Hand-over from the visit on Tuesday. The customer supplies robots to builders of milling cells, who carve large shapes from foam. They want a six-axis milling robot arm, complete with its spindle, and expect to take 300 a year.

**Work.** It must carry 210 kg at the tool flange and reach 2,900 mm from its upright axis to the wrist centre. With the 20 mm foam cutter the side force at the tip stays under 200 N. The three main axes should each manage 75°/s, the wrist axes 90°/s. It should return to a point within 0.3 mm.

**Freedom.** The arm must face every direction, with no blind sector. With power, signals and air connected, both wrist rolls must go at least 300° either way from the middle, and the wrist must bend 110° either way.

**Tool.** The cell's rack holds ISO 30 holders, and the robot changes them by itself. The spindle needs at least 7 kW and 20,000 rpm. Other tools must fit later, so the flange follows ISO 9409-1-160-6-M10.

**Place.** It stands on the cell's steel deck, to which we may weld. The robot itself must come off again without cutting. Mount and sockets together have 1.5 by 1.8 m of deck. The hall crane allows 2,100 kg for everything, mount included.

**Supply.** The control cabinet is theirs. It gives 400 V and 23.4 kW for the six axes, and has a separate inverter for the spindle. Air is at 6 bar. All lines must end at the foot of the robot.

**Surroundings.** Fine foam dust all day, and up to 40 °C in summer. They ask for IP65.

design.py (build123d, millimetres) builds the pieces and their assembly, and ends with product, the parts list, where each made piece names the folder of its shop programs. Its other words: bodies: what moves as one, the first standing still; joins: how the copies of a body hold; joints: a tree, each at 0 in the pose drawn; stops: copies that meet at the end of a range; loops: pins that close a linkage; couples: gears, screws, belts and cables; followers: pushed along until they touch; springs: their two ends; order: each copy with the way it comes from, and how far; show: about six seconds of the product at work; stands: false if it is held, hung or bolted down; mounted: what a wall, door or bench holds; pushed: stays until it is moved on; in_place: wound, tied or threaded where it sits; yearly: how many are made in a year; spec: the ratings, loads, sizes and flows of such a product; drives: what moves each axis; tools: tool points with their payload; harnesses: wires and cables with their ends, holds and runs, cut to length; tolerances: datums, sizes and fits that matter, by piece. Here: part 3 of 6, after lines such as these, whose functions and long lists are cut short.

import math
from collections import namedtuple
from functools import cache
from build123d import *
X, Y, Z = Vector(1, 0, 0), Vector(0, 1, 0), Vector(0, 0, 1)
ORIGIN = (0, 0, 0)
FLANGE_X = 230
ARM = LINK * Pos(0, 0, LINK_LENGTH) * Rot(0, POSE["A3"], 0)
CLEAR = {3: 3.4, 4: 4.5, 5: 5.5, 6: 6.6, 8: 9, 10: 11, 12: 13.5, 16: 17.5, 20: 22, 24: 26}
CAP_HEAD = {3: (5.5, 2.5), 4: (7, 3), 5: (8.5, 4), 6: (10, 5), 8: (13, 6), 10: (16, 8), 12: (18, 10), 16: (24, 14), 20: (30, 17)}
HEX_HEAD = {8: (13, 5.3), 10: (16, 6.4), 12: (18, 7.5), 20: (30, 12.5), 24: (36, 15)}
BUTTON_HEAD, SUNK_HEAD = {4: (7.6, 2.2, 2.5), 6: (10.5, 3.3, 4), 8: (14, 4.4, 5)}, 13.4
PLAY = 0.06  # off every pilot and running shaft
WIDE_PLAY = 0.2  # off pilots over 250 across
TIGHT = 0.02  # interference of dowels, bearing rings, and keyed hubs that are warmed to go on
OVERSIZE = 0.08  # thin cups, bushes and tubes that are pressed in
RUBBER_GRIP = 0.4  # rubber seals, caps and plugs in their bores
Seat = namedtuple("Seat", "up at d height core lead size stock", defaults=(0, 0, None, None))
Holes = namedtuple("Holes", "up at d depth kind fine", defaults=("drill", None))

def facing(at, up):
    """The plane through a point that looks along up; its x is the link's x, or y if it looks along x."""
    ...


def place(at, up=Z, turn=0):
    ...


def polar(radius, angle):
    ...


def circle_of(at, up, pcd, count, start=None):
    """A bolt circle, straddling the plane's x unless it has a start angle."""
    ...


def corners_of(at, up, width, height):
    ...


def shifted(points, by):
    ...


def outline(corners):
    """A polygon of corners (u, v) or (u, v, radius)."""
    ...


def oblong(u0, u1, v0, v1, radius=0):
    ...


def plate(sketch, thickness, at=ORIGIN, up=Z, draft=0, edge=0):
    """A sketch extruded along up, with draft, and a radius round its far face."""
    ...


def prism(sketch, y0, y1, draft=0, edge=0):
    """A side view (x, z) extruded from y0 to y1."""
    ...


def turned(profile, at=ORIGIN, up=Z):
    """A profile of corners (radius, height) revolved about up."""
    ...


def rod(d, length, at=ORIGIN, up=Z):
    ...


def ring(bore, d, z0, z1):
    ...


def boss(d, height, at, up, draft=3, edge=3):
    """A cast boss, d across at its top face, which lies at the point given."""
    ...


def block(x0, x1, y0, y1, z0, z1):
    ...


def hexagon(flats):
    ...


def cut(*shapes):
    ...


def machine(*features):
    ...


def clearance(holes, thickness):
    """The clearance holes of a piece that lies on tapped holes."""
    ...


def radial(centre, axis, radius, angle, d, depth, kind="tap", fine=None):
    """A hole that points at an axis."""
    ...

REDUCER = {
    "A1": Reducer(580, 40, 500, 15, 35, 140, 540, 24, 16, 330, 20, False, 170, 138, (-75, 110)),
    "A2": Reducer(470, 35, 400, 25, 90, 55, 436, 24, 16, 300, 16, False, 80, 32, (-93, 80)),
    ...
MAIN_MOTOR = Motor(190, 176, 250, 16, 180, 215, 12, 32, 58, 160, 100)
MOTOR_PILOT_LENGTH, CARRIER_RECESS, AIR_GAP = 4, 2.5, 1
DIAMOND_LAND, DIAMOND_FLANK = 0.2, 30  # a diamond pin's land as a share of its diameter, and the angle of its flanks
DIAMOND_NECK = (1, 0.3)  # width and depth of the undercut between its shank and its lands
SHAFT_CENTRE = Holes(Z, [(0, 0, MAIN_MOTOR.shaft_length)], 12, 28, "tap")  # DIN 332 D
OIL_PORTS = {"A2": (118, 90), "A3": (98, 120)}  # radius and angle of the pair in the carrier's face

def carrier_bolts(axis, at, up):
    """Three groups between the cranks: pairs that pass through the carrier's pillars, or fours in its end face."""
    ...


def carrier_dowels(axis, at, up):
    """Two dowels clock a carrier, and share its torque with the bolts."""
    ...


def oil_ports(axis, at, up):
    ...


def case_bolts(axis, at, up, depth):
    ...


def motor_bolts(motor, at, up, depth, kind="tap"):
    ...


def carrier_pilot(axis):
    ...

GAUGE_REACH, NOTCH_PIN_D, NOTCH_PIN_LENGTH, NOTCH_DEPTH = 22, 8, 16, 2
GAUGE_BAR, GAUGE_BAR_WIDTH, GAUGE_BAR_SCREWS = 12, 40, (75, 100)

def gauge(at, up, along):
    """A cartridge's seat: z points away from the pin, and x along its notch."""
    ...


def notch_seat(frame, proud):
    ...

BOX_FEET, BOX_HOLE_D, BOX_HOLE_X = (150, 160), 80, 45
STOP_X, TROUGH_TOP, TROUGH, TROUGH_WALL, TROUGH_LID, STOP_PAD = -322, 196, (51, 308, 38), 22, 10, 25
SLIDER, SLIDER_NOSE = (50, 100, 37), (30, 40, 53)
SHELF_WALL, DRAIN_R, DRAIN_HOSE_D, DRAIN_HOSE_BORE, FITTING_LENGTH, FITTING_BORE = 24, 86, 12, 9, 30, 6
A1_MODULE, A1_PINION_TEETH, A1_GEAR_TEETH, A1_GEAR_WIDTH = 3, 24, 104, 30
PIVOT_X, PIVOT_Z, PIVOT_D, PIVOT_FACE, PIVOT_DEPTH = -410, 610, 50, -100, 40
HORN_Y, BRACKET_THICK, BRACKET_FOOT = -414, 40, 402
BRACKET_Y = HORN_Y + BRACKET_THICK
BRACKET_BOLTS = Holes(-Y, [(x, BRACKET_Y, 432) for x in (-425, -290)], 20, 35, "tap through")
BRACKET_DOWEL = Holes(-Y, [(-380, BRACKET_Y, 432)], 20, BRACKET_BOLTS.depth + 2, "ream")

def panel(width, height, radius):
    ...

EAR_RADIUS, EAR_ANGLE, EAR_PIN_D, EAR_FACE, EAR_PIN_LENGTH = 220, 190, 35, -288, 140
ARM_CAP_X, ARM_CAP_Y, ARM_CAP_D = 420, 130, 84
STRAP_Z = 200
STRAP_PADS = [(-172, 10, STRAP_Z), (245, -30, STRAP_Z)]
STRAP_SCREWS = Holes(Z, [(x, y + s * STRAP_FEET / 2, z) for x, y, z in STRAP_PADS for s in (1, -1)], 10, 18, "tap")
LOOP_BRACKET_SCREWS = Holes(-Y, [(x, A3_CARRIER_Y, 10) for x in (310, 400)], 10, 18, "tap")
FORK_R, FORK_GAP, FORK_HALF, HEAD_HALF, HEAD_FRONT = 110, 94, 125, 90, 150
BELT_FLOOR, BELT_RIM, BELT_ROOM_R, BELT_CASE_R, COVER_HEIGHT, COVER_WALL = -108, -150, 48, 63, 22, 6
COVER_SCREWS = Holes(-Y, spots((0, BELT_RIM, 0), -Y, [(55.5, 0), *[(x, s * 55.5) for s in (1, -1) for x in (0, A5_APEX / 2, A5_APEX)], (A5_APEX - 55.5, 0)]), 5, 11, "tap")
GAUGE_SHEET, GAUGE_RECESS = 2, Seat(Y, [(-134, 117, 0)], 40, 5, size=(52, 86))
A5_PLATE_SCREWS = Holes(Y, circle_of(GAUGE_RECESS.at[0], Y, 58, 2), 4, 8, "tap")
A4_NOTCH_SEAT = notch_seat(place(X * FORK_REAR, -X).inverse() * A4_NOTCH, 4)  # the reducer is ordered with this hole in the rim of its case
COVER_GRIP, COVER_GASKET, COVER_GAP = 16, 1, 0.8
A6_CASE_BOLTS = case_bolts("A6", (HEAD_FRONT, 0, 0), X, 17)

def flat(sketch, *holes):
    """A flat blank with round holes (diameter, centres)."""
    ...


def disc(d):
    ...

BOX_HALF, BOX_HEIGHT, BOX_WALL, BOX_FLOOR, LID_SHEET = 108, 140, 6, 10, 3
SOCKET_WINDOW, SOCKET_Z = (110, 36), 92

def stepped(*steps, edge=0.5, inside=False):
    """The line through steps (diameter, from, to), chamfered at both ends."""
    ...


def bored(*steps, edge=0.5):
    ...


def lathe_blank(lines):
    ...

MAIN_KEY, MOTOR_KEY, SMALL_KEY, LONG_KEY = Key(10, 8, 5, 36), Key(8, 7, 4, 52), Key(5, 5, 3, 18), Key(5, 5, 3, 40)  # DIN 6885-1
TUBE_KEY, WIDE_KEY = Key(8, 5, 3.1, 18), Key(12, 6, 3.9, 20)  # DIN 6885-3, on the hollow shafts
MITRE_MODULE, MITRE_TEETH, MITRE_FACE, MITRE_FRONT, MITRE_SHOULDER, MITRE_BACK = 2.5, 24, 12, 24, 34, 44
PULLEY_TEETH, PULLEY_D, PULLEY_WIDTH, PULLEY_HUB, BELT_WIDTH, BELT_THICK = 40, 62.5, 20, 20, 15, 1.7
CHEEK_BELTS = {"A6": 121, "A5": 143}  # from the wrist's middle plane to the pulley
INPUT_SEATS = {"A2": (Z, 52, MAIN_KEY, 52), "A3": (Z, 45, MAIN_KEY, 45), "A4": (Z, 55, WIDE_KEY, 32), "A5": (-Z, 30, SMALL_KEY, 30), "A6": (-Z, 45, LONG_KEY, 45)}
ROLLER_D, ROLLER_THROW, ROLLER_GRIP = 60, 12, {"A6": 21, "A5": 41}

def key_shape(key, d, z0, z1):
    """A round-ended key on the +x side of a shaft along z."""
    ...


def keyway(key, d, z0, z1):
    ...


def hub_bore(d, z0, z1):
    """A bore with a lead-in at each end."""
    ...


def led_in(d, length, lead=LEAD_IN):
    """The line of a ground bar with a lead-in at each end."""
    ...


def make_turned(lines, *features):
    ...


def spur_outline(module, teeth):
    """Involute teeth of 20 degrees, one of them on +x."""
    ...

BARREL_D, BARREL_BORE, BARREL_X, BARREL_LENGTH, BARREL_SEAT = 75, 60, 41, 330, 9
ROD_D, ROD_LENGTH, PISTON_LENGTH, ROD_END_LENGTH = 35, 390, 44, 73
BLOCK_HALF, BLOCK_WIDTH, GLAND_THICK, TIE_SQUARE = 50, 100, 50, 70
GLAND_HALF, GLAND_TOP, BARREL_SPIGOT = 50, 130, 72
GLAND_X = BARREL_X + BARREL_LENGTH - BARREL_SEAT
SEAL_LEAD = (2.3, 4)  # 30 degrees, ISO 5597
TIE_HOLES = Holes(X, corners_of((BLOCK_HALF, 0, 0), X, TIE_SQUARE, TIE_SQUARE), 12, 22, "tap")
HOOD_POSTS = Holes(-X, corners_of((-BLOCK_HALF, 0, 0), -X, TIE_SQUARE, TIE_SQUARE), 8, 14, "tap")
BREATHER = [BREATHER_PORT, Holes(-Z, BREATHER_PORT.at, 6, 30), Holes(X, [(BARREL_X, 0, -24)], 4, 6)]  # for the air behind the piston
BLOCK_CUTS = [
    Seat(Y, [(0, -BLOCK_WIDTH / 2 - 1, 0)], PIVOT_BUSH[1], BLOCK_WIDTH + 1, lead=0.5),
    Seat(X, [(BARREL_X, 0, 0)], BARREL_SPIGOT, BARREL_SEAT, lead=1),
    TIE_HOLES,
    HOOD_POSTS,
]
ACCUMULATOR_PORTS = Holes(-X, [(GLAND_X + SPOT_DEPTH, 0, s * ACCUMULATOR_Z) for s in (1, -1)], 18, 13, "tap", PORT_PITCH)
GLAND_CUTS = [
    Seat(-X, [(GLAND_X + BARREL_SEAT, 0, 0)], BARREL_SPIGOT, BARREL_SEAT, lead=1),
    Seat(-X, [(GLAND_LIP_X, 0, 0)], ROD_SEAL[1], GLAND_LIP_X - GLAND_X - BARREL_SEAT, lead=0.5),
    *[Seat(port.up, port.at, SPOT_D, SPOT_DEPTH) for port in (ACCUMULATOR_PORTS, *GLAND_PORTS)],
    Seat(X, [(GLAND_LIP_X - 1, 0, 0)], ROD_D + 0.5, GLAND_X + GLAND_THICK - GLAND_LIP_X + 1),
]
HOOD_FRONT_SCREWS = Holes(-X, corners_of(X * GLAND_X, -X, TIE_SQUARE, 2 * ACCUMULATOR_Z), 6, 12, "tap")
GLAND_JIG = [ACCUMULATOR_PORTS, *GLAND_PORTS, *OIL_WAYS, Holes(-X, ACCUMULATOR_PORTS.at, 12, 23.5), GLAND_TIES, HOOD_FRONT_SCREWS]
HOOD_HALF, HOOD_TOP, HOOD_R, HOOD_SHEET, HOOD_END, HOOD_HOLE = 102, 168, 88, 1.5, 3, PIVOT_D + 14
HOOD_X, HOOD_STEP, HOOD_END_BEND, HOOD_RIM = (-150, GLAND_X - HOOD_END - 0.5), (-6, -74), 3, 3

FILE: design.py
def make_pivot_block():
    with BuildPart() as pivot:
        Box(2 * BLOCK_HALF, BLOCK_WIDTH, 2 * BLOCK_HALF)
        machine(*BLOCK_CUTS, *BREATHER)
    return pivot.part


def gland_blank():
    return panel(2 * GLAND_HALF, 2 * GLAND_TOP, 30)


def make_gland_block():
    with BuildPart() as gland:
        add(plate(gland_blank(), GLAND_THICK, (GLAND_X, 0, 0), X))
        machine(*GLAND_CUTS, *GLAND_JIG)
    return gland.part


ROD_ENDS = [Holes(-Z, [ORIGIN], 20, 34, "tap"), Holes(Z, [(0, 0, ROD_LENGTH)], 20, 34, "tap")]


def make_piston_rod():
    with BuildPart() as piston_rod:
        add(lathe_blank((led_in(ROD_D, ROD_LENGTH, SEAL_LEAD), [])))
        machine(*ROD_ENDS)
    return piston_rod.part


def make_grooved(lines, grooves, *features):
    """A turned piece with grooves (root diameter, start, width)."""
    with BuildPart() as part:
        add(make_turned(lines, *features))
        cut(*[turned(ring(root, 2 * root, z, z + width)) for root, z, width in grooves])
    return part.part


def make_tube(bore, d, length):
    with BuildPart() as tube:
        with BuildSketch():
            Circle(d / 2)
            if bore:
                Circle(bore / 2, mode=Mode.SUBTRACT)
        extrude(amount=length)
    return tube.part


def hood_section(grow=0):
    return panel(2 * (HOOD_HALF + grow), 2 * (HOOD_TOP + grow), HOOD_R + grow)


def hood_step(depth):
    """What is cut from the hood's side, down to a depth under the cylinder."""
    (x, z), rear, r = HOOD_STEP, HOOD_X[0], HOOD_END_BEND + 1
    return [(rear - 10, -depth), (x, -depth), (x, z, r), (rear, z, r), (rear, z + r), (rear - 10, z + r)]


def make_balancer_hood():
    with BuildPart() as hood:
        with BuildSketch(Plane.YZ.offset(HOOD_X[0])):
            add(hood_section(HOOD_SHEET))
            add(hood_section(), mode=Mode.SUBTRACT)
        extrude(amount=HOOD_X[1] - HOOD_X[0])
        cut(rod(HOOD_HOLE, 300, (0, -150, 0), Y), prism(outline(hood_step(HOOD_TOP + 10)), 150, -150))
    return hood.part


# Two ribs run along each side of the hood, and a band over its top carries the lifting eye
HOOD_RIB, HOOD_RIB_WIDTH, HOOD_RIB_Z, HOOD_BAND, HOOD_BAND_X, HOOD_EYE = 3, 12, 64, 3, (10, 70), 6


def hood_rib_blank():
    return oblong(*HOOD_X, -HOOD_RIB_WIDTH / 2, HOOD_RIB_WIDTH / 2)


def make_hood_band():
    with BuildPart() as band:
        add(plate(hood_section(HOOD_SHEET + HOOD_BAND) - hood_section(HOOD_SHEET), HOOD_BAND_X[1] - HOOD_BAND_X[0], X * HOOD_BAND_X[0], X))
        split(bisect_by=Plane.XY.offset(HOOD_RIB_Z + HOOD_RIB_WIDTH / 2))
    return band.part


def hood_eye_blank():
    return flat(outline([(-24, 0), (24, 0), (0, 56, 14)]), (14, [(0, 19)]))


def make_hood_end():
    (x, z), rear, t, r, far = HOOD_STEP, HOOD_X[0], HOOD_END, HOOD_END_BEND, HOOD_TOP + 10
    side = outline([(rear - t, far), (rear - t, z - t, r + t), (x - t, z - t, r), (x - t, -far), (x, -far), (x, z, r + t), (rear, z, r), (rear, far)])
    with BuildPart() as end:
        add(prism(side, far, -far))
        add(plate(hood_section(HOOD_SHEET + HOOD_RIM), x - rear + t, X * (rear - t), X), mode=Mode.INTERSECT)
        machine(clearance(HOOD_POSTS, t - rear - BLOCK_HALF))
    return end.part


def hood_front_blank():
    holes = [(CLEAR[12], TIE_HOLES), (CLEAR[6], HOOD_FRONT_SCREWS), (46, ACCUMULATOR_PORTS)]
    return flat(hood_section(HOOD_SHEET + HOOD_RIM), (BARREL_D + 1, [ORIGIN]), *[(d, [at[1:] for at in h.at]) for d, h in holes])


BRACKET_CUTS = [Seat(-Y, [(PIVOT_X, BRACKET_Y, PIVOT_Z)], PIVOT_D, BRACKET_THICK, lead=1), clearance(BRACKET_BOLTS, BRACKET_THICK)]
BRACKET_TOP, PIN_SCREW_LENGTH = 672, 35
DOWEL_EYE = BRACKET_DOWEL._replace(at=shifted(BRACKET_DOWEL.at, -Y * BRACKET_THICK), depth=BRACKET_THICK + 2)
PIN_SCREW = Holes(Z, [(PIVOT_X, HORN_Y + BRACKET_THICK / 2, BRACKET_TOP)], 12, BRACKET_TOP - PIVOT_Z - PIVOT_D / 2 + 2, "tap through")


def bracket_blank():
    return outline([(-466, BRACKET_FOOT, 12), (-232, BRACKET_FOOT, 6), (-244, 466, 30), (-368, BRACKET_TOP, 20), (-466, BRACKET_TOP, 20)])


def make_balancer_bracket():
    with BuildPart() as bracket:
        add(prism(bracket_blank(), BRACKET_Y, HORN_Y))
        machine(*BRACKET_CUTS, PIN_SCREW, DOWEL_EYE)
    return bracket.part


# ---- Tool flange, ISO 9409-1-160-6-M10, and the spindle's mount; z along A6 from the flange face
FLANGE_D, FLANGE_PCD, FLANGE_PILOT, FLANGE_GRIP = 200, 160, 100, 20
FLANGE_THICK = FLANGE_X - HEAD_FRONT - REDUCER["A6"].front
ADAPTER_THICK, SADDLE_THICK, SADDLE_HALF, SADDLE_Z = 25, 20, 100, (-115, 200)
TOOL_FLANGE = (stepped((140, -FLANGE_THICK, 8 - FLANGE_THICK), (FLANGE_D, 8 - FLANGE_THICK, 0), edge=1), [(0, -FLANGE_THICK), (0, -8), (FLANGE_PILOT / 2, -8), (FLANGE_PILOT / 2, -0.5), (FLANGE_PILOT / 2 + 0.5, 0)])
FLANGE_BOLTS = Holes(Z, carrier_bolts("A6", (0, 0, -FLANGE_THICK), Z), 10, 12, "tap")
FLANGE_TAPS = Holes(Z, circle_of(ORIGIN, Z, FLANGE_PCD, 6, 0), 10, 20, "tap")
A6_DOWELS = carrier_dowels("A6", (0, 0, -FLANGE_THICK), -Z)
FLANGE_DOWEL = Holes(Z, [(0, FLANGE_PCD / 2, 0)], 10, 12, "ream")
FLANGE_CUTS = [Holes(Z, shifted(FLANGE_BOLTS.at, Z * FLANGE_THICK), CLEAR[10], FLANGE_THICK), Seat(Z, shifted(FLANGE_BOLTS.at, Z * FLANGE_GRIP), 18, FLANGE_THICK - FLANGE_GRIP), FLANGE_TAPS, FLANGE_DOWEL]
ADAPTER = (stepped((FLANGE_PILOT - PLAY, -6, 0), (FLANGE_D - 4, 0, ADAPTER_THICK), edge=1), [])
ADAPTER_GRIP = 14
SADDLE_BOLTS = Holes(Z, corners_of((0, 0, ADAPTER_THICK), Z, 168, 50), 8, 17, "tap")
SADDLE_DOWELS = Holes(Z, circle_of(Z * ADAPTER_THICK, Z, FLANGE_PCD, 2, 30), 8, 9, "ream")
ADAPTER_CUTS = [clearance(FLANGE_TAPS, ADAPTER_THICK), Seat(Z, shifted(FLANGE_TAPS.at, Z * ADAPTER_GRIP), 18, ADAPTER_THICK - ADAPTER_GRIP), SADDLE_BOLTS, SADDLE_DOWELS,
                Holes(Z, shifted(FLANGE_DOWEL.at, Z * ADAPTER_THICK), 10.1, ADAPTER_THICK, "ream")]
SPINDLE_SQUARE = 150
SPINDLE_BACK = ADAPTER_THICK + SADDLE_THICK
SPINDLE_X = SPINDLE_BACK + SPINDLE_SQUARE / 2
SPINDLE_NOSE, HOLDER_END, CUTTER_TIP = -250, -324, -430
SADDLE_GRIP = 11
SPINDLE_BOLTS = Holes(-Z, corners_of((0, 0, SPINDLE_BACK), Z, 110, 196), 8, 16, "tap through")
SPINDLE_DOWELS = Holes(Z, circle_of(Z * SPINDLE_BACK, Z, 196, 2), 8, 9, "ream")
VALVE_PLATE_SCREWS = Holes(-Z, [(u, v, ADAPTER_THICK) for u, v in ((-88, 85), (-88, 185), (-40, 118), (-40, 185))], 8, SADDLE_THICK, "tap through")
TAB_THICK, TAB_SCREWS = 8, Holes(Y, [(u, SADDLE_Z[1], ADAPTER_THICK + SADDLE_THICK / 2) for u in (50, 85)], 8, 13, "tap")
TAB_TOP = SADDLE_Z[1] + TAB_THICK
TAB_CLIP, TAB_CLIP_TURN = Holes(-Y, [(105, SADDLE_Z[1], -45)], 8, TAB_THICK, "tap through"), 145  # points the A6 loop back, away from the cutter
SADDLE_CUTS = [Holes(-Z, SADDLE_BOLTS.at, CLEAR[8], SADDLE_THICK), clearance(SPINDLE_BOLTS, SADDLE_THICK),
               Seat(-Z, shifted(SPINDLE_BOLTS.at, -Z * SADDLE_GRIP), 15, SADDLE_THICK - SADDLE_GRIP), VALVE_PLATE_SCREWS, SADDLE_DOWELS._replace(up=-Z, d=8.1), SPINDLE_DOWELS]
VALVE_SHEET, VALVE_ROOT, VALVE_EDGE, VALVE_Z, VALVE_STEP, VALVE_WINDOWS = 8, -26, -374, (72, 284), (-135, 200), [(-262, -178, 180, 232), (-297, -263, 86, 136)]
VALVE_BLOCK_AT, REGULATOR_AT, SENSOR_BOX_AT = (-310, 184), (-212, 258), (-212, 146)
UNIT_FEET = {VALVE_BLOCK_AT: (0, 88), REGULATOR_AT: (28, 0), SENSOR_BOX_AT: (38, 0)}
TAIL_CLIPS = Holes(Z, [(u, v, ADAPTER_THICK) for u, v in ((-145, 172), (-230, 92))], 8, VALVE_SHEET, "tap through")  # one behind the plate and one in front
UNIT_SCREWS = Holes(-Z, [(u + s * du, v + s * dv, ADAPTER_THICK) for (u, v), (du, dv) in UNIT_FEET.items() for s in (1, -1)], 6, 12, "tap through")


def make_spindle_saddle():
    with BuildPart() as saddle:
        add(block(-SADDLE_HALF, SADDLE_HALF, *SADDLE_Z, ADAPTER_THICK, SPINDLE_BACK))
        machine(*SADDLE_CUTS, TAB_SCREWS)
    return saddle.part


def clip_tab_blank():
    (u0, _, z0), (u1, _, _), (u, _, z) = *TAB_SCREWS.at, TAB_CLIP.at[0]
    edge = [(u0 - 14, SPINDLE_BACK + 3, 6), (u0 - 14, z0 - 14, 6), (u - 14, z - 16, 10), (u + 18, z - 16, 10), (u1 + 14, SPINDLE_BACK + 3, 6)]
    return flat(outline(edge), (CLEAR[TAB_SCREWS.d], [(u0, z0), (u1, z0)]))


def make_clip_tab():
    with BuildPart() as tab:
        add(prism(clip_tab_blank(), TAB_TOP, SADDLE_Z[1]))
        machine(TAB_CLIP)
    return tab.part


def angle_section(corner, u_end, v_end, t, r):
    """A sheet bent square: its outer corner (u, v) and the ends of its two legs."""
    u, v = corner
    du, dv = math.copysign(t, u_end - u), math.copysign(t, v_end - v)
    return outline([(u, v, r + t), (u_end, v), (u_end, v + dv), (u + du, v + dv, r), (u + du, v_end), (u, v_end)])


def valve_plate_blank():
    (low, top), (u, v) = VALVE_Z, VALVE_STEP
    edge = [(VALVE_EDGE, low, 15), (VALVE_ROOT - 48, low, 10), (VALVE_ROOT, low + 30, 6), (VALVE_ROOT, v, 10), (u, v, 15), (u, top, 15), (VALVE_EDGE, top, 15)]
    return flat(outline(edge) - [oblong(*window, 15) for window in VALVE_WINDOWS], *[(CLEAR[holes.d], holes.at) for holes in (VALVE_PLATE_SCREWS, UNIT_SCREWS)])


def make_valve_plate():
    with BuildPart() as carrier:
        add(plate(valve_plate_blank(), VALVE_SHEET, Z * (ADAPTER_THICK - VALVE_SHEET)))
        machine(TAIL_CLIPS)
    return carrier.part


# ---- Carriers of the gauge cartridges, each about its cartridge's seat
A6_GAUGE, ANGLE_SHEET, ANGLE_BEND, ANGLE_HALF, ANGLE_END = gauge((FLANGE_X - 18, 128, 0), Y, X), 8, 12, 25, 14
A6_NOTCH = place(X * FLANGE_X, X).inverse() * A6_GAUGE
FLANGE_JIG = [A6_DOWELS, notch_seat(A6_NOTCH, 6)]
ANGLE_BOLTS = A6_CASE_BOLTS._replace(at=[A6_CASE_BOLTS.at[0], A6_CASE_BOLTS.at[-1]])
ANGLE_FOOT, ANGLE_LOW = HEAD_FRONT + REDUCER["A6"].thick - A6_GAUGE.position.X, -58
ANGLE_HOLES = Holes(X, [(ANGLE_FOOT + ANGLE_SHEET, z, y - A6_GAUGE.position.Y) for _, y, z in ANGLE_BOLTS.at], CLEAR[8], ANGLE_SHEET)
CARTRIDGE_THREAD = Holes(Z, [ORIGIN], 12, GAUGE_BAR, "tap through")
BAR_HOLES = Holes(Z, [(x, 0, 0) for x in GAUGE_BAR_SCREWS], CLEAR[6], GAUGE_BAR)
GAUGE_BLOCK = (-15, 15, -28, 28)
GAUGE_BLOCK_HOLES = Holes(-X, [(GAUGE_BLOCK[0], s * 20, -GAUGE_BAR / 2) for s in (1, -1)], CLEAR[6], GAUGE_BLOCK[1] - GAUGE_BLOCK[0])
NOTCH_PIN = (stepped((NOTCH_PIN_D + TIGHT, -NOTCH_PIN_LENGTH, 0)), [])


def gauge_bar_blank():
    side = [(GAUGE_BAR_SCREWS[1] + 14, GAUGE_BAR_WIDTH / 2, 6), (52, GAUGE_BAR_WIDTH / 2, 6), (42, 13, 6), (-14, 13, 6)]
    return outline([*side, *[(u, -v, r) for u, v, r in side[::-1]]])


@cache
def make_gauge_bar():
    with BuildPart() as bar:
        extrude(gauge_bar_blank(), -GAUGE_BAR)
        machine(CARTRIDGE_THREAD, BAR_HOLES)
        cut(*[turned([(0, 0), (SUNK_HEAD / 2, 0), (0, -SUNK_HEAD / 2)], at) for at in BAR_HOLES.at])
    return bar.part


def make_gauge_block():
    with BuildPart() as carrier:
        extrude(oblong(*GAUGE_BLOCK), -GAUGE_BAR)
        machine(CARTRIDGE_THREAD, GAUGE_BLOCK_HOLES)
    return carrier.part


def make_gauge_angle():
    with BuildPart() as angle:
        add(prism(angle_section((ANGLE_FOOT, 0), ANGLE_END, ANGLE_LOW, ANGLE_SHEET, ANGLE_BEND), -ANGLE_HALF, ANGLE_HALF))
        machine(CARTRIDGE_THREAD, ANGLE_HOLES)
    return angle.part


def gauge_plate_blank():
    u, v = [size / 2 - 1 for size in GAUGE_RECESS.size]
    return flat(oblong(-u, u, -v, v, GAUGE_RECESS.d / 2 - 1) - oblong(-15, 20, -11, 11, 8), (CLEAR[4], [(0, z) for _, _, z in A5_PLATE_SCREWS.at]))


def make_flat(blank, thickness):
    with BuildPart() as piece:
        extrude(blank, thickness, dir=Z)
    return piece.part


@cache
def make_notch_pin():
    with BuildPart() as pin:
        add(lathe_blank(NOTCH_PIN))
        cut(plate(outline([(-NOTCH_DEPTH, 0), (0, -NOTCH_DEPTH), (NOTCH_DEPTH, 0)]), 2 * NOTCH_PIN_D, X * -NOTCH_PIN_D, X))
    return pin.part


# ---- Hose guides on the forearm
Clamp = namedtuple("Clamp", "bore d width height stud stud_length")
HOSE_CLAMP, CONDUIT_CLAMP, GUIDE_CLAMP, CABLE_CLIP = Clamp(72, 98, 34, 65, 12, 20), Clamp(48, 64, 28, 37, 12, 20), Clamp(110, 132, 60, 80, 12, 20), Clamp(31, 39, 18, 30, 8, 10)
SMALL_CLIP = CABLE_CLIP._replace(bore=21, d=29)
HOSE_EYE, EYE_FLARE = Clamp(100, 136, 90, 85, 12, 20), 14
STRAP_WIDTH, STRAP_THICK, STRAP_ENDS = 50, 10, [(-50, 411), (-90, 215)]
RETURN_Y = 195
RAIL_YAW, RAIL_THICK, RAIL_FEET, GUIDE_Z, GUIDE_CLAMPS = -13, 8, (0, 428), 80, (20, 470)
RAIL = ARM * Pos(STRAP_PADS[0][0], 165, STRAP_Z + STRAP_THICK) * Rot(0, 0, RAIL_YAW)
GUIDE_START, GUIDE_LENGTH, GUIDE_BORE, RING_SEAT = GUIDE_CLAMPS[0] - 50, 600, 104, 20
GUIDE = RAIL * place((GUIDE_START, GUIDE_CLAMP.height, GUIDE_Z), X)
GUIDE_RING = (stepped((GUIDE_BORE - 0.6, -RING_SEAT, 0), (118, 0, 26), edge=2), [(44.5, -RING_SEAT), (44, 0.5 - RING_SEAT), (44, -10), (48, 9), (56, 26)])
RING_SCREW_ANGLES = (45, 135)
RING_SCREWS = [radial((0, 0, -RING_SEAT / 2), Z, GUIDE_BORE / 2 - 0.3, a, 4, 9, "tap through") for a in RING_SCREW_ANGLES]
GUIDE_HOLES = [radial((0, 0, z), Z, GUIDE_CLAMP.bore / 2, a, CLEAR[4], 4, "drill") for z in (RING_SEAT / 2, GUIDE_LENGTH - RING_SEAT / 2) for a in RING_SCREW_ANGLES]
COLLAR_BORE, COLLAR_LENGTH, COLLAR_STROKE = 77, 30, 390  # the wire of the loop spring cannot wind in between collar and hose
SPRING_D, SPRING_WIRE, SPRING_LENGTH = 98, 6, GUIDE_LENGTH - 2 * RING_SEAT - COLLAR_LENGTH
COLLAR_SKIRT = (SPRING_D + 1, GUIDE_BORE - 0.6, COLLAR_LENGTH + SPRING_LENGTH - COLLAR_STROKE)  # meets the front ring before the spring is solid
# Behind the guide tube an eye turns the hose down; its slack hangs between this eye and a spring holder further down their hanger
HANGER_Y, HANGER_THICK = 225, 8
EYE_AT, EYE_TURN, SLACK_AT, SLACK_TURN = (-235, -90), 58, (-133, -317), 70
SLIDING_HOSE = 3640
SLACK_LOOP = [(-65, 160, -555), (-100, 155, -795), (-290, 145, -935), (-505, 135, -845), (-555, 130, -610), (-455, 135, -385), (-305, 140, -190), (-235, 140, -90), (-155, 110, 25)]
# A long soft spring on the slack loop is gripped in the cup of that holder and bears on the collar, and so pulls the hose back in series with the return spring
LOOP_WIRE, LOOP_COIL_D, LOOP_COILS = 4, 81, 110
HOLDER_CUP_BORE, HOLDER_CUP_DEPTH = LOOP_COIL_D + LOOP_WIRE - 0.2, 25
SPRING_LINE = [(-12, 80, 80), (-143, 100, 18), (-238, 138, -88), (-320, 163, -171), (-401, 198, -269), (-469, 233, -378), (-519, 268, -495), (-539, 299, -623), (-518, 322, -750),
               (-446, 329, -860), (-331, 315, -921), (-205, 282, -912), (-107, 242, -835), (-58, 204, -719), (-55, 178, -590), (-83, 164, -461), (-126.5, 160, -335)]
WEAR_RINGS_AT = [(613, 59, 234), (774, 13, 198), (940, -44, 168)]
WEAR_RINGS_ALONG = [Vector(1, *slopes).normalized() for slopes in ((-0.27, -0.23), (-0.31, -0.21), (-0.38, -0.13))]
LOOP_SHEET, LOOP_BEND, LOOP_X, LOOP_TOP, LOOP_LOW, LOOP_EDGE = 6, 8, (280, 430), 112, -8, -255
LOOP_CLAMPS = Holes(Z, [(400, -228, LOOP_TOP), (305, -200, LOOP_TOP)], CLEAR[12], LOOP_SHEET)


# The hose ends in a clamp on the fork, whose lug sits under three screws of the belt cover. From there the sleeved cables
# loop round A5 to a clip on the head, and round A6 to a clip behind the saddle
LUG_THICK, LUG_BEND, LUG_X, LUG_TOP, LUG_LOW, LUG_EDGE, LUG_TIP = 8, 12, (-150, 13), 110, -68, -258, 26
LUG_FACE = BELT_RIM - COVER_GAP - COVER_HEIGHT
LUG_SCREWS = COVER_SCREWS._replace(at=[COVER_SCREWS.at[k] for k in (1, 2, 4)])
LUG_HOLES = clearance(LUG_SCREWS, BELT_RIM - LUG_FACE + LUG_THICK)._replace(d=6)
PLAIN_COVER_SCREWS = COVER_SCREWS._replace(at=[at for at in COVER_SCREWS.at if at not in LUG_SCREWS.at])
WRIST_CLAMP, WRIST_CLAMP_TURN = Holes(Z, [(-62, -230, LUG_TOP)], CLEAR[12], LUG_THICK), -30
LUG_SLANT = [(LUG_X[0], 43), (LUG_X[0], LUG_LOW), (-LUG_X[1], LUG_LOW)]
LUG_CORNERS = [[(x, LUG_FACE - 45), (x, LUG_EDGE), (WRIST_CLAMP.at[0][0] + s * LUG_TIP, LUG_EDGE)] for x, s in zip(LUG_X, (-1, 1))]
CLIP_PLATE_X, CLIP_PLATE_HALF = HEAD_FRONT + REDUCER["A6"].thick, 29
CLIP_PLATE_BOLTS = A6_CASE_BOLTS._replace(at=A6_CASE_BOLTS.at[7:9])
PLAIN_CASE_BOLTS = A6_CASE_BOLTS._replace(at=[at for at in A6_CASE_BOLTS.at if at not in ANGLE_BOLTS.at + CLIP_PLATE_BOLTS.at])
HEAD_CLIP, HEAD_CLIP_TURN = Holes(-X, [(CLIP_PLATE_X, -147, 35)], 8, ANGLE_SHEET, "tap through"), -55


def make_clamp_lug():
    with BuildPart() as lug:
        add(plate(angle_section((LUG_FACE, LUG_TOP), LUG_EDGE, LUG_LOW, LUG_THICK, LUG_BEND), LUG_X[1] - LUG_X[0], X * LUG_X[0], X))
        cut(prism(outline(LUG_SLANT), LUG_FACE, LUG_FACE - LUG_THICK))
        cut(*[plate(outline(corner), LUG_THICK, Z * (LUG_TOP - LUG_THICK)) for corner in LUG_CORNERS])
        machine(LUG_HOLES, WRIST_CLAMP)
    return lug.part


def clip_plate_blank():
    (_, y, z), root = HEAD_CLIP.at[0], -REDUCER["A6"].pilot / 2
    edge = [(root, CLIP_PLATE_HALF), (y + 19, CLIP_PLATE_HALF, 4), (y + 13, z + 14, 8), (y - 14, z + 14, 10), (y - 14, z - 12, 10),
            (root - 26, -CLIP_PLATE_HALF, 10), (root, -CLIP_PLATE_HALF)]
    return flat(outline(edge), (CLEAR[CLIP_PLATE_BOLTS.d], [at[1:] for at in CLIP_PLATE_BOLTS.at]))


def make_clip_plate():
    with BuildPart() as carrier:
        add(plate(clip_plate_blank(), ANGLE_SHEET, X * CLIP_PLATE_X, X))
        machine(HEAD_CLIP)
    return carrier.part


def strap_blank(k):
    x = STRAP_PADS[k][0]
    return flat(oblong(x - STRAP_WIDTH / 2, x + STRAP_WIDTH / 2, *STRAP_ENDS[k], 12), (CLEAR[10], STRAP_SCREWS.at[2 * k:2 * k + 2]))


RETURN_CLAMP = Holes(-Z, [(STRAP_PADS[1][0], RETURN_Y, 0)], 12, STRAP_THICK, "tap through")


def make_rail_strap(k):
    with BuildPart() as strap:
        extrude(strap_blank(k), STRAP_THICK)
        if k:
            machine(RETURN_CLAMP)
    return strap.part

def rail_blank():
    rear, front = RAIL_FEET
    edge = [(rear - 20, 0), (rear + 20, 0), (rear + 35, 55, 20), (front - 45, 48, 20), (front - 20, 0), (front + 20, 0), (front + 35, 42, 15),
            (540, 40, 8), (540, 98, 8), (-150, 130, 8), (-150, 76, 8), (rear - 35, 62, 20)]
    return flat(outline(edge), (CLEAR[12], [(x, GUIDE_Z) for x in (*GUIDE_CLAMPS, 160, 310)] + [(-115, 100)]))


def make_hose_rail():
    with BuildPart() as rail:
        extrude(rail_blank(), RAIL_THICK)
    return rail.part


def hanger_blank():
    (eye_x, eye_z), (x, z), top = EYE_AT, SLACK_AT, -STRAP_THICK
    root, half = HANGER_Y * math.tan(math.radians(RAIL_YAW)), STRAP_WIDTH / 2 - 1
    edge = [(root + half, top), (root - half, top), (eye_x - 40, eye_z + 40, 25), (eye_x - 40, eye_z - 25, 25), (x - 25, z - 30, 20), (x + 28, z - 30, 20), (root - 35, eye_z, 40)]
    return flat(outline(edge), (CLEAR[12], [EYE_AT, SLACK_AT]), (70, [(x - 20, eye_z - 25)]), (50, [(x - 15, z + 100)]))


def make_loop_bracket():
    with BuildPart() as bracket:
        section = angle_section((LOOP_BRACKET_SCREWS.at[0][1], LOOP_TOP), LOOP_EDGE, LOOP_LOW, LOOP_SHEET, LOOP_BEND)
        add(plate(section, LOOP_X[1] - LOOP_X[0], (LOOP_X[0], 0, 0), X))
        machine(clearance(LOOP_BRACKET_SCREWS, LOOP_SHEET), LOOP_CLAMPS)
    return bracket.part


# ---- Bought: cycloidal reducers
def reducer_sizes(axis):
    """The reducer, its pilot's radius, and the height at a share of its length."""
    r = REDUCER[axis]
    return r, r.pilot / 2, lambda share: round(share * (r.back + r.front) - r.back, 1)


def pillars(axis):
    return [polar(0.31 * REDUCER[axis].pilot, 60 + 120 * k + a) for k in range(3) for a in (-15, 15)]


def cranks(axis):
    return [polar((REDUCER[axis].input_d + 0.23 * REDUCER[axis].pilot) / 2, 120 * k) for k in range(3)]


BOLT_SINK = 5
# A1 lies open in the column's oil, with an O-ring on its pilot and on its carrier; the others are closed units. A4 and A6 shut the wrist's oil rooms.
PILOT_RINGS, FACE_RING, GROOVE_DEPTH, GROOVE_WIDTH = {"A1": (493, 4), "A4": (165, 3), "A6": (135, 3)}, (200, 4), 3.2, 4.8
PORT_RING, PORT_RECESS = (18, 2), 1.5
CASE_OUTPUTS = ("A2", "A4")  # the case turns, and its end plate seals on the input


def carrier_holes(axis):
    r, _, z = reducer_sizes(axis)
    if not r.through:
        return Holes(Z, carrier_bolts(axis, (0, 0, r.front), Z), r.carrier_screw, r.front - z(0.81), "tap through")
    up, level = (Z, r.front - BOLT_SINK) if axis == "A5" else (-Z, BOLT_SINK - r.back)
    return Holes(up, carrier_bolts(axis, (0, 0, level), Z), CLEAR[r.carrier_screw], r.back + r.front)


@cache
def make_reducer_case(axis):
    r, size, z = reducer_sizes(axis)
    pilot, nose = size - (WIDE_PLAY if r.pilot > 250 else PLAY) / 2, round(0.97 * r.pilot) / 2
    with BuildPart() as case:
        add(turned([(0.86 * size, 2 - r.back), (0.95 * size, 2 - r.back), (0.95 * size, -r.pilot_length), (pilot - 1, -r.pilot_length), (pilot, 1 - r.pilot_length), (pilot, 0),
                    (r.flange / 2, 0), (r.flange / 2, r.thick), (nose, r.thick), (nose, r.front - 3), (0.86 * size, r.front - 3),
                    (0.86 * size, z(0.7)), (0.81 * size, z(0.7)), (0.81 * size, z(0.3)), (0.86 * size, z(0.3))]))
        if axis in CASE_OUTPUTS:
            add(turned([(r.input_d / 2 + 0.5, -1 - r.back), (r.input_d / 2 + 0.5, -3 - r.back), (0.95 * size, -3 - r.back), (0.95 * size, 2 - r.back), (0.86 * size, 2 - r.back), (0.86 * size, -1 - r.back)]))
        if axis in PILOT_RINGS:
            cord = PILOT_RINGS[axis][1]
            cut(turned(ring(r.pilot - 1.6 * cord, r.pilot, -0.6 * cord, 0.6 * cord), Z * -(r.pilot_length // 2)))
        machine(clearance(case_bolts(axis, ORIGIN, Z, 0), r.thick))
        if axis == "A4":
            machine(A4_NOTCH_SEAT)
    return case.part


@cache
def make_reducer_carrier(axis):
    r, size, z = reducer_sizes(axis)
    bore, holes = r.input_d / 2 + PLAY / 2, carrier_holes(axis)
    with BuildPart() as carrier:
        for end, step, inner in ((z(0), z(0.2), z(0.3)), (z(1), z(0.8), z(0.7))):
            add(turned([(bore, end), (0.86 * size - 0.3, end), (0.86 * size - 0.3, step), (0.76 * size, step), (0.76 * size, inner), (bore, inner)]))
        if axis in OIL_PORTS:
            cut(turned(ring(carrier_pilot(axis) - PLAY, r.pilot, r.front - 3, r.front)))
        add([rod(0.2 * size, z(0.7) - z(0.3), (*at, z(0.3))) for at in pillars(axis)])
        cut(*[rod(0.12 * size, z(0.8) - z(0.2), (*at, z(0.2))) for at in cranks(axis)])
        machine(holes, *[Seat(holes.up, holes.at, CAP_HEAD[r.carrier_screw][0] + 1, BOLT_SINK)] * r.through)
        dowels = carrier_dowels(axis, *((Z * -r.back, -Z) if axis == "A5" else (Z * r.front, Z)))
        machine(dowels._replace(d=dowels.d + 2 * TIGHT))
        if axis in OIL_PORTS:
            ports = oil_ports(axis, Z * r.front, Z)
            machine(Holes(Z, ports, 8, r.front - z(0.7)), Seat(Z, shifted(ports, Z * -PORT_RECESS), PORT_RING[0] + 2 * PORT_RING[1], PORT_RECESS))
        if axis == "A1":
            cut(turned(ring(sum(FACE_RING) - GROOVE_WIDTH, sum(FACE_RING) + GROOVE_WIDTH, r.front - GROOVE_DEPTH, r.front)))
    return carrier.part


@cache
def make_main_bearing(axis):
    _, size, z = reducer_sizes(axis)
    return make_tube(1.52 * size, 1.72 * size - PLAY, z(0.3) - z(0.2) - PLAY)


@cache
def make_cycloid_disc(axis):
    r, size, z = reducer_sizes(axis)
    with BuildPart() as wheel:
        extrude(flat(disc(1.58 * size), (r.input_d + 0.05 * size, [ORIGIN]), (0.24 * size, pillars(axis)), (0.2 * size, cranks(axis))), z(0.44) - z(0.31))
    return wheel.part


@cache
def make_crank(axis):
    _, size, z = reducer_sizes(axis)
    with BuildPart() as crank:
        add([rod(0.12 * size, z(0.8) - z(0.2), (0, 0, z(0.2))), rod(0.46 * size - 0.6, z(0.55) - z(0.45), (0, 0, z(0.45)))])
        add([rod(0.2 * size, z(0.44) - z(0.31), at.position) for at in disc_places(axis)])
    return crank.part


def disc_places(axis):
    _, size, z = reducer_sizes(axis)
    return [Pos(0.012 * size, 0, z(0.31)), Pos(-0.012 * size, 0, z(0.56))]


def bearing_places(axis):
    z = reducer_sizes(axis)[2]
    return [Pos(0, 0, z(0.2)), place((0, 0, z(0.8)), -Z)]


@cache
def make_reducer_input(axis):
    r, size, z = reducer_sizes(axis)
    z0, z1 = r.input_span
    with BuildPart() as gear:
        add(rod(r.input_d, z1 - z0, (0, 0, z0)))
        add([rod(r.input_d + 0.02 * size, z(0.43) - z(0.3), (0, 0, z(share) + up.Z * 0.1), up) for share, up in ((0.3, Z), (0.7, -Z))])
        if axis == "A1":
            extrude(Pos(0, 0, z0) * spur_outline(A1_MODULE, A1_GEAR_TEETH), A1_GEAR_WIDTH, dir=Z)
            cut(rod(r.bore, z1 - z0, (0, 0, z0)))
        else:
            side, depth, key, keyed = INPUT_SEATS[axis]
            mouth = z1 if side == Z else z0
            cut(hub_bore(r.bore + (-TIGHT if axis in ("A4", "A5") else TIGHT), *sorted((mouth, mouth - side.Z * depth))), keyway(key, r.bore, *sorted((mouth, mouth - side.Z * keyed))))
        if axis == "A4":
            cut(rod(r.bore - 4, z1 - z0, (0, 0, z0)))
    return gear.part


# ---- Bought: servo motors with brake and resolver
def sockets(m):
    """The mouths of the power and the resolver socket, and the way their plugs come out."""
    x = m.body / 2 + 32
    return ([(x, -15, -115), (x, -15, -160)], Y) if m is MAIN_MOTOR else ([(x, 30, -150), (x, -30, -150)], Z)


def motor_insides(m):
    """Bore, diameter and ends of stator, brake and resolver."""
    return {"stator": (m.rotor + 2 * AIR_GAP, m.stator, 85 - m.length, -32), "brake": (m.shaft + 1, m.stator, 48 - m.length, 80 - m.length), "resolver": (m.shaft + 1, 70, 6 - m.length, 28 - m.length)}


@cache
def make_motor_housing(m):
    half, corner, (mouths, out) = m.body / 2, m.body * (0.24 if m is MAIN_MOTOR else 0.2), sockets(m)
    octagon = [(u * a, v * b, 6) for u, v in ((1, 1), (-1, 1), (-1, -1), (1, -1)) for a, b in ((half, corner), (corner, half))[::u * v]]
    with BuildPart() as housing:
        add(plate(oblong(-m.square / 2, m.square / 2, -m.square / 2, m.square / 2, 14), m.flange, up=-Z))
        add(plate(outline(octagon), m.length - 24, up=-Z, edge=3))
        add(boss(m.body - 44, 30, (0, 0, -m.length), -Z, 5, 6))
        add(rod(m.pilot - PLAY, MOTOR_PILOT_LENGTH))
        for z in (-40, 82 - m.length):
            cut(plate(flat(disc(2 * m.square)) - offset(outline(octagon), -1.5, mode=Mode.PRIVATE), 2, (0, 0, z)))
        for mouth in mouths:
            elbow = Vector(mouth) - out * 18
            add([rod(26, 46, elbow + X * 12, -X), rod(25, 18, elbow, out)])
        cut(turned([(0, 10), (m.shaft / 2 + PLAY / 2, 10), (m.shaft / 2 + PLAY / 2, -26), (m.stator / 2, -26), (m.stator / 2, 48 - m.length), (m.shaft / 2 + PLAY / 2, 48 - m.length),
                    (m.shaft / 2 + PLAY / 2, 28 - m.length), (35, 28 - m.length), (35, 4 - m.length), (0, 4 - m.length)]))
        machine(clearance(motor_bolts(m, ORIGIN, -Z, 0), m.flange))
    return housing.part


@cache
def make_motor_inside(m, part):
    with BuildPart() as inside:
        add(turned(ring(*motor_insides(m)[part])))
    return inside.part


@cache
def make_motor_rotor(m, hollow=False):
    _, _, z0, _ = motor_insides(m)["stator"]
    end = MOTOR_PILOT_LENGTH if hollow else m.shaft_length
    with BuildPart() as rotor:
        add([rod(m.shaft, m.length - 4.1 + end, (0, 0, 4.1 - m.length)), rod(m.rotor, -26.1 - z0, (0, 0, z0))])
        if hollow:
            cut(hub_bore(15 + TIGHT, end - 48, end), keyway(LONG_KEY, 15, end - 48, end))
        else:
            add(key_shape(MAIN_KEY if m is MAIN_MOTOR else MOTOR_KEY, m.shaft, 16, end - 2))
        if m is MAIN_MOTOR:
            machine(SHAFT_CENTRE)
    return rotor.part


# ---- Bought: gears, pulleys, belts, bearings
@cache
def make_mitre_gear(bore, fit=-TIGHT):
    """Its cone's apex is the origin, its hub points to +z, and a tooth gap and the keyway lie on +x."""
    m, heel = MITRE_MODULE, MITRE_MODULE * MITRE_TEETH / math.sqrt(2)
    toe = 1 - MITRE_FACE / heel

    def cone(height, share=1.0, across=0.0):
        return Vector((heel + height) / math.sqrt(2), across, (heel - height) / math.sqrt(2)) * share

    half_gap = [(-1.2 * m, 0.5 * m), (-0.4 * m, 0.69 * m), (0.3 * m, 0.95 * m), (1.2 * m, 1.42 * m)]
    gap = Solid.make_loft([Wire.make_polygon([cone(h, share, s * w) for s in (1, -1) for h, w in half_gap[::s]]) for share in (toe - 0.05, 1.05)])
    rim = [(p.X, p.Z) for p in (cone(m, toe), cone(m), cone(-2 * m))]
    with BuildPart() as gear:
        add(lathe_blank(([(19, MITRE_FRONT), *rim, (26, MITRE_SHOULDER), (17.5, MITRE_SHOULDER), (17.5, MITRE_BACK - 1), (bore / 2 + 3.5, MITRE_BACK)], bored((bore + fit, MITRE_FRONT, MITRE_BACK)))))
        cut(*[Rot(0, 0, 360 * k / MITRE_TEETH) * gap for k in range(MITRE_TEETH)], keyway(SMALL_KEY if bore < 20 else TUBE_KEY, bore, 0, MITRE_BACK))
    return gear.part


@cache
def make_pulley(bore, key=MOTOR_KEY, flanged=True, hub=0):
    with BuildPart() as pulley:
        with BuildSketch():
            Circle(PULLEY_D / 2)
            with PolarLocations(PULLEY_D / 2 - 0.6, PULLEY_TEETH):
                Circle(1.5, mode=Mode.SUBTRACT)
        extrude(amount=PULLEY_WIDTH)
        if flanged:
            add([rod(PULLEY_D + 5, 1.5, (0, 0, z)) for z in (0, PULLEY_WIDTH - 1.5)])
        if hub:
            add(turned([(0, 0), (27, 0), (27, hub - 1), (24, hub - 1), (24, hub), (0, hub)], Z * PULLEY_WIDTH))
        cut(hub_bore(bore - (0.05 if hub else TIGHT), 0, PULLEY_WIDTH + hub), keyway(key, bore, 0, PULLEY_WIDTH + hub))
    return pulley.part


@cache
def make_tension_roller(axis):
    """It swings on its eccentric post against the inside of the belt."""
    top = CHEEK_BELTS[axis] + PULLEY_WIDTH - 1 + BELT_FLOOR
    with BuildPart() as roller:
        add([rod(24, top), rod(ROLLER_D, PULLEY_WIDTH - 2, (ROLLER_THROW, 0, top), -Z)])
        cut(rod(CLEAR[10], top), rod(17, top, (0, 0, ROLLER_GRIP[axis])))
    return roller.part


@cache
def make_belt(centres):
    with BuildPart() as belt:
        with BuildSketch(Plane.XY.offset((PULLEY_WIDTH - BELT_WIDTH) / 2)):
            with Locations((centres / 2, 0)):
                SlotCenterToCenter(centres, PULLEY_D + 2 * BELT_THICK)
                SlotCenterToCenter(centres, PULLEY_D + PLAY, mode=Mode.SUBTRACT)
        extrude(amount=BELT_WIDTH)
    return belt.part


@cache
def make_ring(bearing, outer):
    bore, d, width = bearing
    race = bore + 0.32 * (d - bore)
    return make_tube(race + 0.6, d, width) if outer else make_tube(bore - TIGHT / 2, race, width)


@cache
def make_bush(bore, d, width):
    return make_tube(bore + PLAY, d + OVERSIZE, width)


@cache
def make_loose_bush(bore, d, width):
    return make_tube(bore + PLAY, d - PLAY, width)


@cache
def make_lip_seal(bore, d, width):
    """Its lip and garter spring are drawn as a full ring"""
    return make_tube(bore and bore - RUBBER_GRIP, d + RUBBER_GRIP, width)


@cache
def make_retaining_ring(bore, d, thick):
    with BuildPart() as clip:
        add(make_tube(bore, d, thick))
        cut(block(-d, 0, -bore / 10, bore / 10, 0, thick))
    return clip.part


@cache
def make_o_ring(bore, cord):
    with BuildPart() as seal:
        Torus((bore + cord) / 2, cord / 2)
    return seal.part


# ---- Bought: screws and fittings
@cache
def make_cap_screw(d, length):
    head, key = CAP_HEAD[d]
    with BuildPart() as screw:
        add(lathe_blank((stepped((d, -length, 0), (head, 0, d), edge=d / 12), [])))
        cut(plate(hexagon(key), d * 0.55, (0, 0, d), -Z))
    return screw.part


@cache
def make_sunk_screw(length):
    with BuildPart() as screw:
        add(turned([(0, -length), (3, -length), (3, 3 - SUNK_HEAD / 2), (SUNK_HEAD / 2, 0), (0, 0)]))
        cut(plate(hexagon(4), 2.5, up=-Z))
    return screw.part


@cache
def make_button_screw(d, length):
    head, height, key = BUTTON_HEAD[d]
    with BuildPart() as screw:
        add(turned([(0, -length), (d / 2, -length), (d / 2, 0), (head / 2, 0), (head / 2, height, 0.85 * height), (0, height)]))
        cut(plate(hexagon(key), 0.6 * height, Z * height, -Z))
    return screw.part


@cache
def make_flange_screw(d, length):
    with BuildPart() as screw:
        add([make_cap_screw(d, length), rod(2 * d + 1, d / 5)])
    return screw.part


@cache
def make_hex_bolt(d, length):
    with BuildPart() as bolt:
        extrude(hexagon(HEX_HEAD[d][0]), HEX_HEAD[d][1])
        add(rod(d, length, up=-Z))
    return bolt.part


def make_set_screw(d, length):
    with BuildPart() as screw:
        add(lathe_blank((stepped((d, -length, 0), edge=1), [])))
        cut(plate(hexagon(d / 2), d / 2, up=-Z))
    return screw.part


@cache
def make_dowel(d, length):
    with BuildPart() as dowel:
        add(lathe_blank((stepped((d + TIGHT, 0, length), edge=d / 10), [])))
    return dowel.part


@cache
def make_diamond_pin(d):
    """A shank that is pressed in, and a head relieved to two lands that face along y"""
    r, edge, (neck, undercut) = d / 2, d / 10, DIAMOND_NECK
    slope, land = math.tan(math.radians(DIAMOND_FLANK)), DIAMOND_LAND * d
    tip = (math.sqrt(d**2 - land**2) + land / slope) / 2
    with BuildPart() as pin:
        add(turned([(0, 0), (r - edge, 0), (r + TIGHT / 2, edge), (r + TIGHT / 2, d), (r - undercut, d), (r - undercut, d + neck),
                    (r, d + neck), (r, 2 * d - edge), (r - edge, 2 * d), (0, 2 * d)]))
        cut(plate(flat(disc(2 * d)) - outline([(tip * slope, 0), (0, tip), (-tip * slope, 0), (0, -tip)]), d, Z * d))
    return pin.part


def make_filling_valve():
    with BuildPart() as valve:
        extrude(hexagon(22), 7)
        add([rod(16, 10, up=-Z), boss(18, 17, (0, 0, 24), Z, 1, 2)])
    return valve.part


def make_pressure_gauge():
    with BuildPart() as dial:
        extrude(hexagon(22), 7)
        add([rod(16, 10, up=-Z), plate(disc(40), 22, Z * 7, edge=2)])
        cut(rod(34, 1.5, Z * 29, -Z))
    return dial.part


def make_burst_disc():
    with BuildPart() as holder:
        extrude(hexagon(22), 10)
        add(rod(16, 10, up=-Z))
        cut(rod(8, 8, Z * 2))
    return holder.part


def make_breather():
    with BuildPart() as breather:
        extrude(hexagon(14), 5)
        add([rod(10, 7, up=-Z), boss(11, 12, Z * 17, Z, 4, 2)])
    return breather.part


def make_grommet():
    r = BOX_HOLE_D / 2
    with BuildPart() as grommet:
        add(turned([(r - 3, 0), (r + RUBBER_GRIP / 2, 0), (r + RUBBER_GRIP / 2, BOX_FLOOR), (r + 3, BOX_FLOOR), (r + 3, BOX_FLOOR + 2), (r - 3, BOX_FLOOR + 2, 1.5)]))
    return grommet.part


@cache
def make_nut():
    with BuildPart() as nut:
        extrude(flat(hexagon(18), (12, [ORIGIN])), 10.8)
    return nut.part


TIE_ROD_LENGTH = 400  # grade 10.9


@cache
def make_tie_rod():
    with BuildPart() as tie:
        add(rod(12, TIE_ROD_LENGTH, up=-Z))
    return tie.part


def post_thread(d, length):
    return Holes(Z, [(0, 0, length)], d, 2.5 * d, "tap through")


@cache
def make_post(d, flats, length):
    with BuildPart() as post:
        extrude(hexagon(flats), length)
        add(rod(d, 1.5 * d, up=-Z))
        machine(post_thread(d, length))
    return post.part


@cache
def make_oil_plug():
    with BuildPart() as plug:
        add(lathe_blank((stepped((16, -10, 0), edge=1), [])))
        cut(plate(hexagon(8), 5, up=-Z))
    return plug.part


@cache
def make_drain_fitting():
    """Tail, clamp and the end of the hose are drawn as one"""
    with BuildPart() as fitting:
        add([rod(16, FITTING_LENGTH + 10, Z * -10), plate(hexagon(19), 7, Z * 2)])
        cut(rod(FITTING_BORE, FITTING_LENGTH + 10, Z * -10))
    return fitting.part


@cache
def make_thread_cap():
    with BuildPart() as cap:
        add([plate(disc(26), 3, edge=1.5), rod(16, 10, up=-Z)])
        cut(plate(hexagon(8), 6, Z * 3, -Z))
    return cap.part


@cache
def make_gauge_cartridge():
    with BuildPart() as cartridge:
        extrude(hexagon(22), 7)
        add([rod(12, 11, up=-Z), turned([(0, 2 - GAUGE_REACH), (2, 5 - GAUGE_REACH), (2, 0), (0, 0)]), boss(17, 13, (0, 0, 20), Z, 2, 2)])
    return cartridge.part


@cache
def make_buffer(d, height, stud_d, stud_length):
    with BuildPart() as buffer:
        add([plate(disc(d), height, edge=4), rod(stud_d, stud_length, up=-Z)])
    return buffer.part


def make_loop_spring():
    """Three arcs to a coil, round the line of the hose."""
    x, z = polar(1, 180 - SLACK_TURN)
    line, count = Spline(*SPRING_LINE, tangents=[-X, (x, 0, z)], tangent_scalars=(1, 1)), 3 * LOOP_COILS
    sections = [Plane(line @ (k / count), x_dir=Y.cross(line % (k / count)), z_dir=line % (k / count)) for k in range(count + 1)]
    points = [section.from_local_coords(polar(LOOP_COIL_D / 2, 120 * k)) for k, section in enumerate(sections)]
    arcs = [TangentArc(*points[:2], tangent=sections[0].y_dir * math.pi * LOOP_COIL_D + sections[0].z_dir * line.length / LOOP_COILS)]
    for at in points[2:]:
        arcs.append(TangentArc(arcs[-1] @ 1, at, tangent=arcs[-1] % 1))
    with BuildPart() as spring:
        with BuildSketch(facing(points[0], arcs[0] % 0)):
            Circle(LOOP_WIRE / 2)
        sweep(path=Wire(arcs), clean=False)
    return spring.part


def make_spring_collar():
    with BuildPart() as collar:
        add([make_tube(COLLAR_BORE, COLLAR_SKIRT[1], COLLAR_LENGTH), make_tube(*COLLAR_SKIRT)])
    return collar.part


@cache
def make_stop_pad():
    with BuildPart() as pad:
        with BuildSketch():
            RectangleRounded(SLIDER[0], STOP_PAD, 7)
        extrude(amount=SLIDER[2])
    return pad.part


@cache
def make_arm_cap():
    with BuildPart() as cap:
        add([plate(disc(ARM_CAP_D + 14), 6, edge=3), turned(ring(ARM_CAP_D - 6, ARM_CAP_D + 1, -9, 0))])
    return cap.part


@cache
def make_clamp(c):
    """It stands on its stud, and the hose runs along x."""
    with BuildPart() as clamp:
        add(plate(oblong(-c.width / 2 + 2, c.width / 2 - 2, -0.18 * c.d, 0.18 * c.d, 3), c.height))
        add(block(3 - c.width / 2, c.width / 2 - 3, -0.57 * c.d, 0.57 * c.d, c.height - 0.1 * c.d, c.height + 0.1 * c.d))
        add(turned([(0, -c.width / 2), (c.d / 2, -c.width / 2, 2), (c.d / 2, c.width / 2, 2), (0, c.width / 2)], (0, 0, c.height), X))
        cut(rod(c.bore, c.width, (-c.width / 2, 0, c.height), X))
        add(rod(c.stud, c.stud_length, up=-Z))
    return clamp.part


def make_spring_holder():
    """Its halves close round the hose and round the last coil of the loop spring."""
    with BuildPart() as holder:
        add(make_clamp(HOSE_CLAMP))
        add(turned(ring(HOLDER_CUP_BORE, HOSE_CLAMP.d - 5, HOSE_CLAMP.width / 2, HOSE_CLAMP.width / 2 + HOLDER_CUP_DEPTH), Z * HOSE_CLAMP.height, X))
    return holder.part


def make_hose_eye():
    r, half = HOSE_EYE.bore / 2, HOSE_EYE.width / 2
    with BuildPart() as eye:
        add(make_clamp(HOSE_EYE._replace(bore=HOSE_CLAMP.bore)))
        with BuildSketch(Plane.XY.offset(HOSE_EYE.height)):
            with BuildLine():
                throat = ThreePointArc((-half, r + EYE_FLARE), (0, r), (half, r + EYE_FLARE))
                Polyline(throat @ 1, (half, 0), (-half, 0), throat @ 0)
            make_face()
        revolve(axis=Axis(Z * HOSE_EYE.height, X), mode=Mode.SUBTRACT)
    return eye.part


@cache
def make_wear_ring():
    with BuildPart() as protector:
        add(turned([(HOSE_CLAMP.bore / 2, -16), (47, -16, 9), (47, 16, 9), (HOSE_CLAMP.bore / 2, 16)]))
    return protector.part


@cache
def make_accumulator():
    with BuildPart() as vessel:
        add(plate(hexagon(36), 12, Z * 3))
        add(turned([(0, -12), (9, -12), (9, 0), (12, 0), (12, 15), (63, 15, 45), (63, 170, 45), (11, 170), (11, 185), (0, 185)]))
    return vessel.part


ROD_END_RING = (EAR_PIN_D, 47, 30)


def make_rod_end():
    with BuildPart() as eye:
        add([rod(82, 25, (0, -12.5, ROD_END_LENGTH), Y), rod(34, 40), rod(20, 30, up=-Z)])
        cut(rod(ROD_END_RING[1] + PLAY, 40, (0, -20, ROD_END_LENGTH), Y))
    return eye.part


@cache
def make_round_socket(d):
    with BuildPart() as socket:
        extrude(hexagon(d + 6), 4)
        add(rod(d, 36, (0, 0, -14)))
        cut(rod(d - 4, 14, (0, 0, 8)))
    return socket.part


def make_motor_socket():
    w, h = SOCKET_WINDOW
    with BuildPart() as socket:
        extrude(flat(oblong(-72, 72, -22, 22, 4), (CLEAR[4], corners_of(ORIGIN, Z, 130, 32))), 4)
        add([plate(oblong(-58, 58, -21, 21, 4), 28), plate(oblong(1 - w / 2, w / 2 - 1, 1 - h / 2, h / 2 - 1, 10), 12, up=-Z)])
        cut(plate(oblong(-54, 54, -17, 17, 2), 16, (0, 0, 12)))
    return socket.part


# ---- Bought: spindle, tool and air units; the spindle's origin lies on A6, z along its shaft
SPINDLE_TOP, TERMINAL_X = 125, 112
SPINDLE_FEET = Holes(-X, corners_of((-SPINDLE_SQUARE / 2, 0, 0), -X, 110, 196), 8, 16, "tap through")
SPINDLE_PORTS = {"power": (96, -38, SPINDLE_TOP + 14), "signal": (96, 28, SPINDLE_TOP + 14), "release": (72, -22, 190), "clamp": (72, -36, 190), "purge": (72, -50, 190)}
TAPER = [(15.875, SPINDLE_NOSE), (8.9, SPINDLE_NOSE + 47.8), (4.5, SPINDLE_NOSE + 47.8), (4.5, SPINDLE_NOSE + 70), (0, SPINDLE_NOSE + 70)]  # ISO 30


def make_spindle_housing():
    half = SPINDLE_SQUARE / 2
    body = outline([(-half, -half, 4), (half - 22, -half, 6), (half, 22 - half, 6), (half, half - 22, 6), (half - 22, half, 6), (-half, half, 4)])
    terminals = oblong(half - 5, TERMINAL_X, -58, 50, 6)
    with BuildPart() as housing:
        add(plate(body, SPINDLE_TOP + 117, (0, 0, -117)))
        add(turned([(0, SPINDLE_NOSE + 2), (60, SPINDLE_NOSE + 2, 4), (60, -146), (68, -146, 2), (68, -136), (64, -136), (64, -124), (71, -124), (71, -117), (0, -117)]))
        add(plate(terminals, 200, (0, 0, SPINDLE_TOP - 200), edge=3))
        # Release cylinder and finned fan cowl
        add(plate(oblong(-68, 62, -62, 62, 14), 195, (0, 0, SPINDLE_TOP), edge=3))
        cut(*[block(56, 64, y - 2, y + 2, 262, 312) for y in range(-40, 41, 10)], turned(ring(40, 104, 316, 321)))
        # The seam of the top cover, the lid of the terminal box, the cooling air's outlets and the pockets of the nose's screws
        cut(plate(flat(disc(2 * SPINDLE_SQUARE)) - offset(body, -1.5, mode=Mode.PRIVATE) - terminals, 2, Z * (SPINDLE_TOP - 30)))
        cut(plate(panel(84, 150, 6), 2, (TERMINAL_X, -4, SPINDLE_TOP - 100), -X))
        cut(*[Rot(0, 0, angle) * block(58, 66, -8, 8, -134, -126) for angle in range(0, 360, 30)])
        machine(*[radial((0, 0, -98), Z, 91, s * 45, 12, 8, "drill") for s in (1, -1)])
        add(plate(oblong(55, 80, -58, -14, 3), 50, (0, 0, SPINDLE_TOP)))
        add([rod(24 if port in ("power", "signal") else 12, 16, at, -Z) for port, at in SPINDLE_PORTS.items()])
        cut(rod(50 + PLAY, 360, (0, 0, SPINDLE_NOSE)), rod(82, 180.2, (0, 0, -90.1)))
        machine(SPINDLE_FEET, Holes(-X, [(-half, u, v) for u, v, _ in SPINDLE_DOWELS.at], 8 + 2 * TIGHT, 10))
    return housing.part


def make_spindle_shaft():
    with BuildPart() as shaft:
        add([rod(50, 358, (0, 0, SPINDLE_NOSE)), rod(80, 180, (0, 0, -90))])
        cut(turned([(0, SPINDLE_NOSE), *TAPER]))
    return shaft.part


def make_tool_holder():
    z = SPINDLE_NOSE
    with BuildPart() as holder:
        add(turned([(0, HOLDER_END + 45), (10, HOLDER_END + 45), (10, HOLDER_END), (22, HOLDER_END), (25, HOLDER_END + 3), (25, HOLDER_END + 24), (20, HOLDER_END + 24), (20, z - 19),
                    (25, z - 19), (25, z - 14), (22, z - 11), (25, z - 8), (25, z - 3), (15.875, z - 3), *TAPER]))
    return holder.part
